Subject: Storage box for 81 cryogenic vials

We supply freezer racks to hospital biobanks. Their 1 and 2 ml cryogenic vials stand upright in 9 x 9 boxes, and we want a box of our own: 100,000 a year, at a production cost of about EUR 2.00 each.

It slides into steel rack bays that are 135 mm wide, 135 mm deep and 54 mm high at the tightest. Bays ice up, so keep 1 mm free on each side. Vials have a body of 12.4 to 12.5 mm, a cap of up to 13.5 mm, and stand 41 to 49 mm tall. Full racks are lifted by hand, so an empty box may weigh 150 g at most.

Boxes live in freezers and nitrogen vapour, down to -196 °C. Liquid that gets in must run out, and gas must escape. They are washed in mild detergent, wiped with 70% ethanol and autoclaved empty at 121 °C for 20 minutes. They must come apart for this without tools.

Users wear thick gloves. They need to see which places are taken without opening the box, and the lid must close only one way round, or samples get mixed up. It should open with no more than 15 N, stay on if a full box is turned over, and offer a way in when frozen shut. At least 6 mm of every vial should stand free to grip. Someone will pull a frozen-in vial with 25 N, and the box must not come apart. We also need a writing area of 75 x 15 mm on the front and several colours to tell boxes apart. On the bench they are stacked four high.

We would make it in our own works. We have machining, sheet metal, extrusion, thermoforming, injection moulding, a toolroom and pad printing, and regular suppliers of turned parts, springs, seals, hinges and die-cut board.

The designer's answer:

**What the rack, the vials and the cold leave over**

- Plan: 135 mm less 1 mm a side allows 133 mm.
- Height: 49 mm of vial in a 54 mm bay leaves 5 mm for everything above and below it.
- Weight: 81 full vials weigh about 4 N, the box a little over 1 N. Three full boxes on a fourth press with about 16 N; I allow 20 N.
- Hands: I assume 50 N on the middle of the lid when it is pressed shut, and 30 N from a finger on whatever holds the vials.
- Cold: all fits must survive 216 °C of cooling from room temperature.

**Design decisions**

1. **A tray, a grid and a lid.** A tray with 81 moulded sockets would be one piece fewer, but each socket would need its own drain, and each colour a whole tray. Interlocked strips drain well, but take sixteen pieces to assemble, which the cost aim rules out. A one-piece grid over an open tray drains, lifts out for washing and alone carries the colour.

2. **A lift-off lid that meets the tray edge to edge.** A hinge would set the orientation by itself. But 3 mm knuckles leave a 130 mm body in the 133 mm allowed. The widest caps, now 1.1 mm from the lid's wall at the ceiling, would then have 0.1 mm. A lid that slips over the whole tray adds about 19 cm³ of wall, or 23 g. That stays inside 150 g, but is almost a fifth more resin, and cost decides against it. The grid stands 9 mm above the seam and guides the lid instead.

3. **Polycarbonate for all three.** It is clear, stays tough in deep cold and bears 121 °C. Polypropylene is cheaper but hazy, and brittle in the cold. Polysulfone stands steam better at several times the price, so the cost aim settles it. One resin also keeps the fits: the box shrinks by about 65e-6 x 132 x 216 = 1.9 mm, and all pieces shrink together.

4. **14 mm pitch in a 132 mm square.** Caps of 13.5 mm then stand 0.5 mm apart. The writing panel stands 0.1 mm proud, so the depth is 132.1 mm.

5. **Thin plates, because height is short.** The inside is 50 mm high, 1 mm over the tallest vial. Floor and ceiling are 1.1 mm, feet and stacking ridges 0.4 mm each: 53 mm in all. Plates of 1.5 mm would leave 0.2 mm in the bay. Side walls are 1.5 mm. With 2 mm walls and plates the box would weigh about 175 g.

6. **The deck stands 33.5 mm over the floor.** A 41 mm vial then shows 7.5 mm. Holes are 12.8 mm at the throat, 0.3 mm over the largest body. Their mouths open to 13.5 mm to lead the vial in, with 0.5 mm of land between them. Ribs 2.6 mm deep under the 1.5 mm deck stiffen what the holes leave.

7. **Beads hold the lid.** A plain friction fit would change with every 0.1 mm of moulding scatter. Four beads on the grid's front and rear click into recesses 0.25 mm deep in the lid. They keep its walls bent by 0.15 mm, which takes up scatter. To open, the walls bend by 0.4 mm over a 17° ramp. At an estimated 0.12 mm/N a bead, that is 4 x 3.3 N x tan(17° + 17° of friction), or 9 N, and 9.5 N with the lid's weight.

8. **Hooks hold the grid.** The grid must stay when the lid or a frozen vial is pulled, yet come out by hand. Four hooks near the corners of the tray's side walls, where the walls bow least, catch 0.6 mm deep in windows in the grid's skirt. Their backs slope, so a firm pull rides over them. They have 0.1 mm of play, so base and grid are not under load in the autoclave. The lid must be off there, because the beads keep its walls bent.

9. **Two cut corners set the orientation.** All three pieces have their rear corners cut at 45°. Turned any other way, the lid lands on a square corner of the grid and stands 9 mm high.

10. **Ways out for gas, liquid and a frozen lid.** Four 4 mm vents in the lid lie over four 6 mm drains. A vial stands partly over each drain, but leaves a gap of up to 1.7 mm; a 4 mm drain would leave 0.7 mm. Gaps between the feet let liquid away on a bench. A slot 21 x 2.4 mm in the middle of each wall, half in tray and half in lid, takes a thumbnail or a spatula.

11. **Reading the places.** Moulded lines divide the lid's top into 81 fields, which saves a printing step. They stand 0.1 mm proud, so they don't notch a 1.1 mm ceiling.

**Making 100,000 sets a year**

All three are injection moulded. This volume pays for the tools, and thermoforming, whose tools are cheaper, can't form the hooks and thin ribs.

- Base: parted at the rim. Four steel blades through the floor form the hooks' backs; the slots that they leave are further drains.
- Grid: parted at the crest of the beads. Core and cavity meet at each hole's throat, and two slides form the windows.
- Lid: polished tool, with texture on the writing panel. The recesses are shallow and ramped, so they strip off the core.
- Walls and vial holes have 1.5° of draft, ribs and skirt 0.5°.
- Base and lid are gated in the middle, in dimples 0.1 mm deep. In a stack the two dimples face each other 0.6 mm apart, so each gate stub must stay under 0.3 mm.
- Bought: resin and colour concentrate only. The vials are the user's.

**Putting it together**

1. Set the base in a nest that fits its cut corners.
2. Press the grid in, cut corners to the rear, until it clicks and stands on the base's ribs.
3. Push the lid on until it clicks and meets the rim.

**Against the brief**

- Bay: met. 132 x 132.1 x 53 mm leaves at least 1.4 mm a side. The 1 mm above is met only at nominal size: 53 mm must become the upper limit, and the drawn height come down by the moulding scatter.
- Vials: met while they stand upright, 12.8 mm holes and 50 mm inside. Missed by the tallest when they lean, and by some short ones, which hang by their caps (see below).
- Mass: met, about 46 + 46 + 31 = 123 g.
- -196 to 121 °C and cleaning: the resin suits; life to be tested. Repeated steam, alkali and ketones craze it.
- Apart without tools: to be tested with the hooks as drawn, at an estimated 22 N at each end of the grid. Missed with the stronger hooks that a frozen vial calls for, until the grid has its other way out (see below).
- Draining and venting: provided for; rate to be tested in a full box.
- Places seen from outside: met through the clear lid while it is free of frost. The fields carry no numbers, and clear lines may be hard to read under frost. This is to be tried on first parts; if it fails, lines and numbers must be pad-printed.
- Lid one way round: met, as a turned lid overlaps the grid's square corners by about 2.2 mm.
- Opening under 15 N: to be tested. I expect 9.5 N, and 5 to 14 N over the moulding scatter.
- Lid on when turned over: missed by the loosest mouldings, to be tested with the rest. Vials and lid weigh 4.5 N, and the beads of the loosest mouldings hold no more than that. A loaded box must not be carried by its lid. The bend of 0.4 mm must be kept within 0.1 mm, so that the beads hold at least 4 x 0.3 / 0.12 x tan(34°) = 6.7 N and the lid opens at 12 N at most; that takes closer moulding, to be proved on first parts, warm and deep-frozen, before release.
- Frozen lid: met for a spatula, by four slots. A thickly gloved thumb doesn't fit their 2.4 mm, so they must be made higher, unless the buyer confirms that a spatula is always at hand.
- 6 mm to grip: met in height, 7.5 mm at the shortest vial. Missed for gloved fingers in a full box: caps stand 0.5 to 1 mm apart, and inner vials need a picker. Even (133 - 3 - 13.5) / 8 = 14.6 mm of pitch wouldn't cure that, so it must be settled with the buyer before release who supplies the picker.
- 25 N on a frozen vial: to be tested in the middle, missed towards the edges. Pulled evenly, the four hooks hold an estimated 45 N, or 30 N with 0.2 mm less catch. Near an edge or corner the nearest hooks take most of the pull, and each lets go at about 45 / 4 = 11 N, so the user must hold the grid down. Before tools are ordered, each hook must be made to hold more than 25 N at its least catch, and the grid, which two such hooks hold with over 50 N, must get another way out by hand. The model still has the weaker hooks and lacks that other way out.
- Writing area: met, 88 x 22 mm, less the shallow thumb slot at its lower edge.
- Colours: met by the grid alone, with another concentrate for each. The model shows one, blue.
- Four high: to be tested. The feet bear 2.6 mm inside the lid's walls. Ridges of 0.4 mm stop sliding on a bench, but not in a carried stack.
- EUR 2.00: not costed, so not shown. Resin, machine time, assembly and the share of the tools have to be added up before tools are ordered. Three mouldings, thin walls, no fasteners and no printing serve it.

Other trade-offs and open points: a vial can lean by 6 to 8°. At 8° a 49 mm vial with the widest cap reaches 49 x cos 8° + 13 x sin 8° = 50.3 mm and touches the ceiling. The base's floor must get stops for the vials' feet, which aren't in the model yet. Round holes take no torque, so caps are turned outside the box. A short vial with a cap wider than 12.8 mm and deeper than about 8 mm hangs by its cap. The buyer has to say whether such vials are in use; if so, the deck must be lowered to suit. A hand on the middle of the lid reaches 48 mm vials at an estimated 9 N, and they carry the rest of the 50 N. In an empty box the lid bends further, which is to be tested, as is the deck under a 30 N finger.

design.py (build123d, millimetres) builds the pieces and their assembly, and ends with product, the parts list, where each made piece names the folder of its shop programs. Its other words: bodies: what moves as one, the first standing still; joins: how the copies of a body hold; joints: a tree, each at 0 in the pose drawn; after: joints that move first; holds_by: the pair that keeps a setting, or hand, or load; loose: taken away before the rest moves; stops: copies that meet at the end of a range; order: each copy with the way it comes from, and how far; show: about six seconds of the product at work; carries: the load of its use; yearly: how many are made in a year; spec: the ratings, loads, sizes and flows of such a product.

FILE: design.py
"""81-place polycarbonate box for 1 and 2 ml cryovials: base, grid and lift-off lid."""
from math import radians, sqrt, tan

from build123d import *


# The box
SIZE, INSIDE_H = 132, 50  # cryobox, for a rack's bay of 135 to 140 by 54 or more; floor to ceiling, 1 over the tallest cryovial
SEAM = 26  # where the lid stands on the base
KEY = 5.5  # the two cut corners at the rear
WALL, PLATE = 1.5, 1.1  # sides; floor and ceiling
DRAFT, FIT_DRAFT = 1.5, 0.5  # walls and holes; ribs and the grid's skirt
CORNER_R, EDGE_R, INNER_R, ROOT_R = 2.2, 0.8, 0.6, 0.3
PLACES, PITCH = 9, 14
SLOT_L, SLOT_H = 21, 2.4  # thumbnail slot in each wall, half in the base and half in the lid
RIB_T, RIB_W, RIB_INSET = 1.3, 2.4, 2.4  # upright ribs: section at the root; its middle from the outside
STACK_H, STACK_PLAY = 0.4, 0.3  # the feet stand inside the ridges of the box below
VENT_D, VENT_MOUTH_D, VENT_AT = 4, 5, 38.5  # four vents in the lid, over four drains in the floor
DIMPLE_D, DIMPLE_DEPTH = 4, 0.1  # the pin gates of lid and floor lie sunk, clear of the bench and the next box

# Base
FLOOR = STACK_H + PLATE
FOOT_W, FOOT_R, FOOT_GAP = 1.2, 5, 14
DRAIN_D = 6  # wide enough to stay open beside the vial that stands on it
SEAT_AT = 2.5 * PITCH  # ribs that carry the grid
HOOK_AT, HOOK_L = 3.5 * PITCH, 8  # hooks that keep the grid in, near the corners, where the walls don't bow
HOOK_CATCH, HOOK_BACK = 0.6, 0.5  # depth and rise of the sloping back, over which the grid pulls out by hand for cleaning
HOOK_LAND, HOOK_LEAD, HOOK_PLAY = 0.4, 2, 0.1  # with play, so that base and grid are autoclaved unloaded
BLADE_T, SHUT_DRAFT = 2, 3  # the steel that forms each hook's back comes through a slot in the floor

# Grid
DECK, GRID_H = 35, 19.5  # top of the deck over the bench; depth of the skirt
SEAT = DECK - GRID_H
GRID_INSET, GRID_R = 1.9, 1.2  # skirt from the outside of the box, at the beads; its corners
DECK_T, SKIRT_T = 1.5, 1.2  # the skirt at its edge
WEB_T, WEB_H = 1.1, 2.6  # ribs under the deck, at their root
HOLE_D, MOUTH_D, MOUTH_H = 12.8, 13.5, 0.8  # cryovial hole
WINDOW_Z, WINDOW_H, WINDOW_L = 1.5, 3.5, HOOK_L + 1.5  # windows in the skirt, for the hooks
BEAD_L, BEAD_UNDER, BEAD_LAND, BEAD_LEAD = 12, 0.7, 0.4, 1.2  # beads that click into the lid's recesses
BEAD_PRESET = 0.15  # they keep the closed lid's walls bent so far, which takes up the scatter of moulding

# Lid
CEILING = FLOOR + INSIDE_H - SEAM
LID_H = CEILING + PLATE
HEIGHT = SEAM + LID_H + STACK_H
RIDGE_L, RIDGE_W, RIDGE_AT = 3 * PITCH, 3, 63
KEEPER_PLAY = 0.2  # the lid's ribs end this far over the deck
RECESS_L, RECESS_H, RECESS_AT, RECESS_Z = 13.5, 4, 39.5, 6  # detent recesses inside the front and rear walls
RECESS_DEPTH, RECESS_RAMP = 0.25, 0.8  # the ramp holds the lid on, and strips off the core
PANEL_L, PANEL_H, PANEL_T = 88, 22, 0.1
LINE_W, LINE_H = 0.4, 0.1

# Cryovial, 2 ml, self-standing
VIAL_D, VIAL_H, VIAL_WALL = 12.4, 48, 0.8  # cryovial
NECK_D, NECK_H, BORE_D, CONE_H = 11, 8, 9.2, 5
CAP_D, CAP_H, CAP_TOP = 13, 10, 2.5
INSERT_D, INSERT_T = 9, 1.5
PRY_D, PRY_AT = 1.5, 3
COLOURS = {"Red": "#b8322f", "Blue": "#3d8fe0", "Yellow": "#ecd52b", "Green": "#0f9d48", "Pink": "#f08cc6", "White": "#fafafa"}

HALF = SIZE / 2
SKIRT = HALF - GRID_INSET
WAIST = SEAM + RECESS_Z + RECESS_RAMP - SEAT  # the grid is widest, and parted, at the crest of its beads
HOOK_Z = SEAT + WINDOW_Z + HOOK_PLAY + HOOK_BACK  # the hooks' crest
FIELD = 2 * (RIDGE_AT - RIDGE_W / 2 - STACK_PLAY)  # the square inside the ridges
ROW = (PLACES - 1) / 2 * PITCH
VIALS = [(k * PITCH - ROW, ROW) for k in range(len(COLOURS))]  # places 1 to 6
ENDS, FLANKS = (0, 180), (90, 270)  # rear and front walls; left and right walls


def lean(height, draft=DRAFT):
    return height * tan(radians(draft))


def wall_at(rise):
    """The inner face of a wall of base or lid, so far from the seam."""
    return HALF - WALL - lean(rise)


def skirt_at(z):
    """The outer face of the grid's skirt, so far above its edge."""
    return SKIRT - lean(abs(z - WAIST), FIT_DRAFT)


def keyed_block(z0, z1, inset=0, draft=DRAFT, corner=CORNER_R, edge=EDGE_R):
    """The box's plan at z0, set in by inset and drafted toward z1, with its corners and far edges rounded."""
    half, cut = HALF - inset, KEY - inset * (2 - sqrt(2))
    plane = Plane(origin=(0, 0, z0), x_dir=(z1 - z0, 0, 0), z_dir=(0, 0, z1 - z0))
    with BuildPart() as block:
        with BuildSketch(plane):
            Polygon((-half, -half), (half, -half), (half, half - cut), (half - cut, half), (cut - half, half), (-half, half - cut), align=None)
        extrude(amount=abs(z1 - z0), taper=draft)
        fillet(block.edges().group_by(Axis.Z)[1], corner)
        fillet(block.faces().sort_by(Axis(plane.origin, plane.z_dir))[-1].edges(), edge)
    return block.part


def on_walls(along, walls=ENDS + FLANKS):
    """Two places on each wall, with x along the wall and y outward."""
    return [Rot(Z=wall) * Pos(X=x) for wall in walls for x in (-along, along)]


def wall_ribs(z0, z1, along):
    """Two upright ribs inside each wall, from their root at z0 to z1."""
    with BuildPart() as ribs:
        with BuildSketch(Plane.XY.offset(z0)):
            with Locations(on_walls(along)), Locations((0, HALF - RIB_INSET)):
                Rectangle(RIB_T, RIB_W)
        extrude(amount=z1 - z0, taper=FIT_DRAFT)
    return ribs.part


def thumb_slots(z):
    with BuildPart() as slot:
        with BuildSketch(Plane.XZ.offset(HALF)), Locations((0, z)):
            SlotOverall(SLOT_L, SLOT_H)
        extrude(amount=2 * WALL, both=True)
    return [Rot(Z=wall) * slot.part for wall in ENDS + FLANKS]


def wall_bars(profile, length, along, walls):
    """Two bars on each of the walls, of a profile given outward and up."""
    with BuildPart() as bar:
        with BuildSketch(Plane.YZ):
            Polygon(*profile, align=None)
        extrude(amount=length / 2, both=True)
    return [place * bar.part for place in on_walls(along, walls)]


def hooks():
    """On the base's flanks: a sloping back, a land and a lead-in."""
    root, crest, land = HALF - WALL, skirt_at(WINDOW_Z) - HOOK_CATCH, HOOK_Z + HOOK_LAND
    back = (root - crest) * HOOK_BACK / HOOK_CATCH
    return wall_bars([(root, HOOK_Z - back), (root, land + HOOK_LEAD), (crest, land), (crest, HOOK_Z)], HOOK_L, HOOK_AT, FLANKS)


def hook_slots():
    """The room under each hook, open through the floor, where it is a further drain."""
    with BuildPart() as slot:
        for drop in (0, HOOK_Z):
            wall, flare = wall_at(SEAM - HOOK_Z) + lean(drop, FIT_DRAFT), lean(drop, SHUT_DRAFT)
            with BuildSketch(Plane.XY.offset(HOOK_Z - drop)), Locations((0, wall)):
                Rectangle(HOOK_L + 2 * flare, BLADE_T + flare, align=(Align.CENTER, Align.MAX))
        loft()
    return [place * slot.part for place in on_walls(HOOK_AT, FLANKS)]


def windows():
    """Through the skirt's flanks; the sill slopes like the hook's back."""
    face, top, inside, outside = skirt_at(WINDOW_Z), WINDOW_Z + WINDOW_H, -WALL, SKIRT_T / 4
    sill = [(face + out, WINDOW_Z - out * HOOK_BACK / HOOK_CATCH) for out in (inside, outside)]
    return wall_bars([*sill, *((face + out, top + lean(out)) for out in (outside, inside))], WINDOW_L, HOOK_AT, FLANKS)


def beads():
    """On the skirt's ends: an underside, a land and a lead-in."""
    root, crest, land = skirt_at(0), wall_at(RECESS_Z) + RECESS_DEPTH + BEAD_PRESET, WAIST + BEAD_LAND
    return wall_bars([(root, WAIST - BEAD_UNDER), (crest, WAIST), (crest, land), (root, land + BEAD_LEAD)], BEAD_L, RECESS_AT, ENDS)


def recesses():
    """In the lid's end walls, with a ramp along the lower edge."""
    lip, top = wall_at(RECESS_Z), RECESS_Z + RECESS_H
    bottom = lip + RECESS_DEPTH
    return wall_bars([(lip, RECESS_Z), (bottom, RECESS_Z + RECESS_RAMP), (bottom - lean(RECESS_H - RECESS_RAMP), top), (lip - WALL, top)],
                     RECESS_L, RECESS_AT, ENDS)


def skirt_room(top):
    """The inside of the grid's skirt, from its edge up to top."""
    return keyed_block(0, top, HALF - skirt_at(0) + SKIRT_T, FIT_DRAFT, corner=INNER_R, edge=ROOT_R)


def cells():
    """The room between the grid's ribs: one drafted pocket with round corners under each hole."""
    under = GRID_H - DECK_T
    with BuildPart() as cell:
        with BuildSketch(Plane.XY.offset(under)):
            RectangleRounded(PITCH - WEB_T, PITCH - WEB_T, INNER_R)
        extrude(amount=-2 * WEB_H, taper=-FIT_DRAFT)
        fillet(cell.faces().sort_by(Axis.Z)[-1].edges(), ROOT_R)
    with BuildPart() as room:
        with GridLocations(PITCH, PITCH, PLACES, PLACES):
            add(cell.part)
        add(skirt_room(GRID_H), mode=Mode.INTERSECT)
    return room.part


def vial_hole():
    """A mouth that leads the vial to the throat, and draft from there down."""
    r, throat = HOLE_D / 2, GRID_H - MOUTH_H
    with BuildPart() as hole:
        with BuildSketch(Plane.XZ):
            Polygon((0, throat - DECK_T), (r + lean(DECK_T), throat - DECK_T), (r, throat), (MOUTH_D / 2, GRID_H), (0, GRID_H), align=None)
        revolve(axis=Axis.Z)
    return hole.part


def make_base():
    with BuildPart() as base:
        add(keyed_block(SEAM, STACK_H))
        add(keyed_block(SEAM, FLOOR, WALL, corner=CORNER_R - WALL, edge=INNER_R), mode=Mode.SUBTRACT)
        add(wall_ribs(FLOOR, SEAT, SEAT_AT))
        fillet(base.edges(Select.NEW), ROOT_R)
        add(hook_slots(), mode=Mode.SUBTRACT)
        add(hooks())
        add(thumb_slots(SEAM), mode=Mode.SUBTRACT)
        # feet along each ridge and round each corner, with gaps beside the drains
        with BuildSketch():
            RectangleRounded(FIELD, FIELD, FOOT_R)
            offset(amount=-FOOT_W, mode=Mode.SUBTRACT)
            with Locations(on_walls(VENT_AT)), Locations((0, FIELD / 2)):
                Rectangle(FOOT_GAP, FOOT_GAP, mode=Mode.SUBTRACT)
        extrude(amount=STACK_H)
        # the gate's dimple
        with BuildSketch(Plane.XY.offset(STACK_H)):
            Circle(DIMPLE_D / 2)
        extrude(amount=DIMPLE_DEPTH, mode=Mode.SUBTRACT)
        # drains
        with Locations((0, 0, FLOOR)), GridLocations(2 * VENT_AT, 2 * VENT_AT, 2, 2):
            Hole(DRAIN_D / 2)
    return base.part


def make_grid():
    with BuildPart() as grid:
        add(keyed_block(WAIST, GRID_H, GRID_INSET, FIT_DRAFT, corner=GRID_R, edge=INNER_R))
        add(keyed_block(WAIST, 0, GRID_INSET, FIT_DRAFT, corner=GRID_R, edge=ROOT_R))
        add(beads())
        add(skirt_room(GRID_H - DECK_T - WEB_H), mode=Mode.SUBTRACT)
        add(windows(), mode=Mode.SUBTRACT)
        add(cells(), mode=Mode.SUBTRACT)
        with GridLocations(PITCH, PITCH, PLACES, PLACES):
            add(vial_hole(), mode=Mode.SUBTRACT)
    return grid.part


def make_lid():
    top = Plane.XY.offset(LID_H)
    with BuildPart() as lid:
        add(keyed_block(0, LID_H))
        # writing panel on the front wall
        with BuildSketch(Plane.YZ):
            upper = lean(PANEL_H) - HALF
            Polygon((-HALF - PANEL_T, 0), (PANEL_T - HALF, 0), (upper + PANEL_T, PANEL_H), (upper - PANEL_T, PANEL_H), align=None)
        extrude(amount=PANEL_L / 2, both=True)
        add(keyed_block(0, CEILING, WALL, corner=CORNER_R - WALL, edge=INNER_R), mode=Mode.SUBTRACT)
        add(wall_ribs(CEILING, DECK + KEEPER_PLAY - SEAM, RIDGE_L / 2))
        fillet(lid.edges(Select.NEW), ROOT_R)
        add(recesses(), mode=Mode.SUBTRACT)
        add(thumb_slots(0), mode=Mode.SUBTRACT)
        # stacking ridges
        with BuildSketch(top), PolarLocations(RIDGE_AT, 4):
            RectangleRounded(RIDGE_W, RIDGE_L, EDGE_R)
        extrude(amount=STACK_H)
        # index lines; they stand proud, so as not to notch the ceiling, and end inside the feet of the box above
        length = FIELD - 2 * (FOOT_W + STACK_PLAY)
        with BuildSketch(top):
            with GridLocations(PITCH, 0, PLACES - 1, 1):
                Rectangle(LINE_W, length)
            with GridLocations(0, PITCH, 1, PLACES - 1):
                Rectangle(length, LINE_W)
        extrude(amount=LINE_H)
        # the gate's dimple, and the vents
        with Locations(top):
            Hole(DIMPLE_D / 2, DIMPLE_DEPTH)
            with GridLocations(2 * VENT_AT, 2 * VENT_AT, 2, 2):
                CounterSinkHole(VENT_D / 2, VENT_MOUTH_D / 2, counter_sink_angle=90)
    return lid.part


def make_vial():
    r, rim = VIAL_D / 2, VIAL_H - CAP_TOP
    with BuildPart() as vial:
        with BuildSketch(Plane.XZ):
            Polygon((r - VIAL_WALL, 0), (r, 0), (r, rim - NECK_H), (NECK_D / 2, rim - NECK_H), (NECK_D / 2, rim), (BORE_D / 2, rim),
                    (BORE_D / 2, CONE_H + VIAL_WALL), (0, 2 * VIAL_WALL), (0, VIAL_WALL), (r - VIAL_WALL, CONE_H), align=None)
        revolve(axis=Axis.Z)
    return vial.part


def make_cap():
    with BuildPart() as cap:
        with BuildSketch():
            Circle(CAP_D / 2)
        extrude(amount=CAP_H)
        fillet(cap.edges().sort_by(Axis.Z)[-1], EDGE_R)
        with Locations((0, 0, CAP_H)):
            Hole(INSERT_D / 2, INSERT_T)
        with BuildSketch():
            Circle(NECK_D / 2)
        extrude(amount=CAP_H - CAP_TOP, mode=Mode.SUBTRACT)
    return cap.part


def make_insert():
    with BuildPart() as insert:
        with BuildSketch():
            Circle(INSERT_D / 2)
        extrude(amount=INSERT_T)
        with Locations((-PRY_AT, 0, INSERT_T)):
            Hole(PRY_D / 2)
    return insert.part


if __name__ == "__main__":
    vial, cap, insert = make_vial(), make_cap(), make_insert()
    tops = [Location((x, y, FLOOR + VIAL_H - INSERT_T)) for x, y in VIALS]
    assembly = Compound(children=[
        Location((0, 0, 0)) * make_base(),  # Base-1
        Location((0, 0, SEAT)) * make_grid(),  # Grid-1
        Location((0, 0, SEAM)) * make_lid(),  # Lid-1
        *[Location((x, y, FLOOR)) * vial for x, y in VIALS],  # Vial
        *[Location((x, y, FLOOR + VIAL_H - CAP_H)) * cap for x, y in VIALS],  # Vial cap
        tops[0] * insert,  # Red insert-1
        tops[1] * insert,  # Blue insert-1
        tops[2] * insert,  # Yellow insert-1
        tops[3] * insert,  # Green insert-1
        tops[4] * insert,  # Pink insert-1
        tops[5] * insert,  # White insert-1
    ])

UP = [0, 0, 1]
LID_LIFT, VIAL_LIFT, RACK_PULL = 60, 35, 135
# The cap screws on over a seal and the insert snaps in; they stay shut in the box and count as one unit
CRYOVIAL = {"bought": "cryovial 2 ml with cap and colour insert", "prop": True}
VIAL_UNITS = {f"vial {n}": [f"Vial-{n}", f"Vial cap-{n}", f"{colour} insert-1"] for n, colour in enumerate(COLOURS, 1)}
# The lid is taken at its thumbnail slot; most hands span two opposite walls instead
BY_LID = {"joint": "lid", "grip": "Lid-1", "at": [0, WALL / 2 - HALF, SEAM + SLOT_H / 2], "hold": "Base-1",
          "by": [["Lid-1", "Grid-1"]], "source": "worked"}
BY_CAP = {"joint": "vial 6", "grip": "Vial cap-6", "at": [VIALS[-1][0], ROW - CAP_D / 2, FLOOR + VIAL_H - CAP_H / 2], "hold": "Base-1",
          "by": [], "source": "worked"}
BY_BASE = {"mate": "cryobox bay", "grip": "Base-1", "at": [HALF - lean(SEAM / 2), 0, SEAM / 2], "by": ["frost"], "source": "worked"}

product = {
    "name": "81-place cryo box",
    "yearly": 100000,
    "pieces": {
        "Base": {"folder": "base", "material": "PC", "finish": "white plastic"},
        "Grid": {"folder": "grid", "material": "PC", "finish": "#1470bd plastic"},
        "Lid": {"folder": "lid", "material": "PC", "finish": "clear"},
        "Vial": {**CRYOVIAL, "material": "PP medical", "finish": "#dfe2e6 plastic"},
        "Vial cap": {**CRYOVIAL, "material": "HDPE", "finish": "#dfe2e6 plastic"},
        **{f"{colour} insert": {**CRYOVIAL, "material": "PP", "finish": f"{code} plastic"} for colour, code in COLOURS.items()},
    },
    "bodies": {"box": ["Base-1", "Grid-1"], "lid": ["Lid-1"], **VIAL_UNITS},
    "joins": [["Grid-1", "Base-1", "snap"], ["Lid-1", "Grid-1", "snap"]],  # both pull apart by hand: the grid at 45 N, the lid at 9.5 N
    "joints": [
        {"name": "lid", "type": "slide", "on": "box", "moves": "lid", "at": [0, 0, SEAM], "axis": UP, "range": [0, LID_LIFT],
         "loose": True, "holds_by": ["Lid-1", "Grid-1"]},
        *[{"name": name, "type": "slide", "on": "box", "moves": name, "at": [x, y, FLOOR], "axis": UP, "range": [0, VIAL_LIFT],
           "loose": True, "after": {"lid": LID_LIFT}} for name, (x, y) in zip(VIAL_UNITS, VIALS)],
    ],
    "stops": [{"joint": "lid", "at": 0, "between": ["Lid-1", "Base-1"]},
              *[{"joint": name, "at": 0, "between": [copies[0], "Base-1"]} for name, copies in VIAL_UNITS.items()]],
    "order": [
        {"put": ["Base-1"]},
        {"put": ["Grid-1"], "from": UP, "travel": 15},
        *[{"put": copies, "from": UP, "travel": VIAL_LIFT} for copies in VIAL_UNITS.values()],
        {"put": ["Lid-1"], "from": UP, "travel": 30},
    ],
    "show": [
        {"move": {"lid": LID_LIFT}, "seconds": 1.5},
        {"move": {"vial 6": VIAL_LIFT}, "seconds": 1.5},
        {"move": {"vial 6": 0}, "seconds": 1.5},
        {"move": {"lid": 0}, "seconds": 1.5},
    ],
    "carries": [{"on": ["Lid-1"], "newtons": 20}, {"on": ["Base-1"], "newtons": 4}],
    "spec": {
        "size": [SIZE, SIZE, HEIGHT],
        "grams": 139,  # with the six empty vials
        "loads": [{"on": "Lid-1", "newtons": 50, "way": [0, 0, -1], "at": [0, 0, HEIGHT]},  # a hand that presses the lid home
                  {"on": "Grid-1", "newtons": 30, "way": [0, 0, -1], "at": [PITCH / 2, PITCH / 2, DECK]}],  # a finger on the deck
        "mates": [["Grid-1", "cryovial hole"], ["Base-1", "cryobox"]],
        "wetted": ["Base-1", "Grid-1", "Lid-1"],  # in cleaning only: the sample stays in its vial
        "meets": ["water", "ethanol", "autoclave"],  # autoclaved empty, with the lid off
        "range_c": [-196, 121],
        "acts": [
            {"act": "slide out of the rack", **BY_BASE, "from": 0, "to": RACK_PULL, "curve": [[0, 0], [0.5, 3], [3, 0.5], [RACK_PULL, 0.5]]},
            {"act": "lid off", **BY_LID, "from": 0, "to": LID_LIFT,
             "curve": [[0, 0], [0.05, 4], [0.8, 9.5], [1.2, 4], [7, 1.6], [7.5, 0.46], [LID_LIFT, 0.46]]},
            {"act": "tube from hole", **BY_CAP, "from": 0, "to": VIAL_LIFT, "curve": [[0, 0.03], [VIAL_LIFT, 0.03]]},
            {"act": "tube into hole", **BY_CAP, "from": VIAL_LIFT, "to": 0, "curve": [[VIAL_LIFT, -0.03], [0, -0.03]]},
            {"act": "lid on", **BY_LID, "from": LID_LIFT, "to": 0,
             "curve": [[LID_LIFT, -0.46], [7.6, -0.46], [7.2, 4.5], [7, 0.9], [0.8, 3.6], [0.7, -0.5], [0.1, -0.5], [0, 5]]},
            {"act": "slide into the rack", **BY_BASE, "from": RACK_PULL, "to": 0, "curve": [[RACK_PULL, 0.5], [0, 0.5]]},
        ],
    },
}
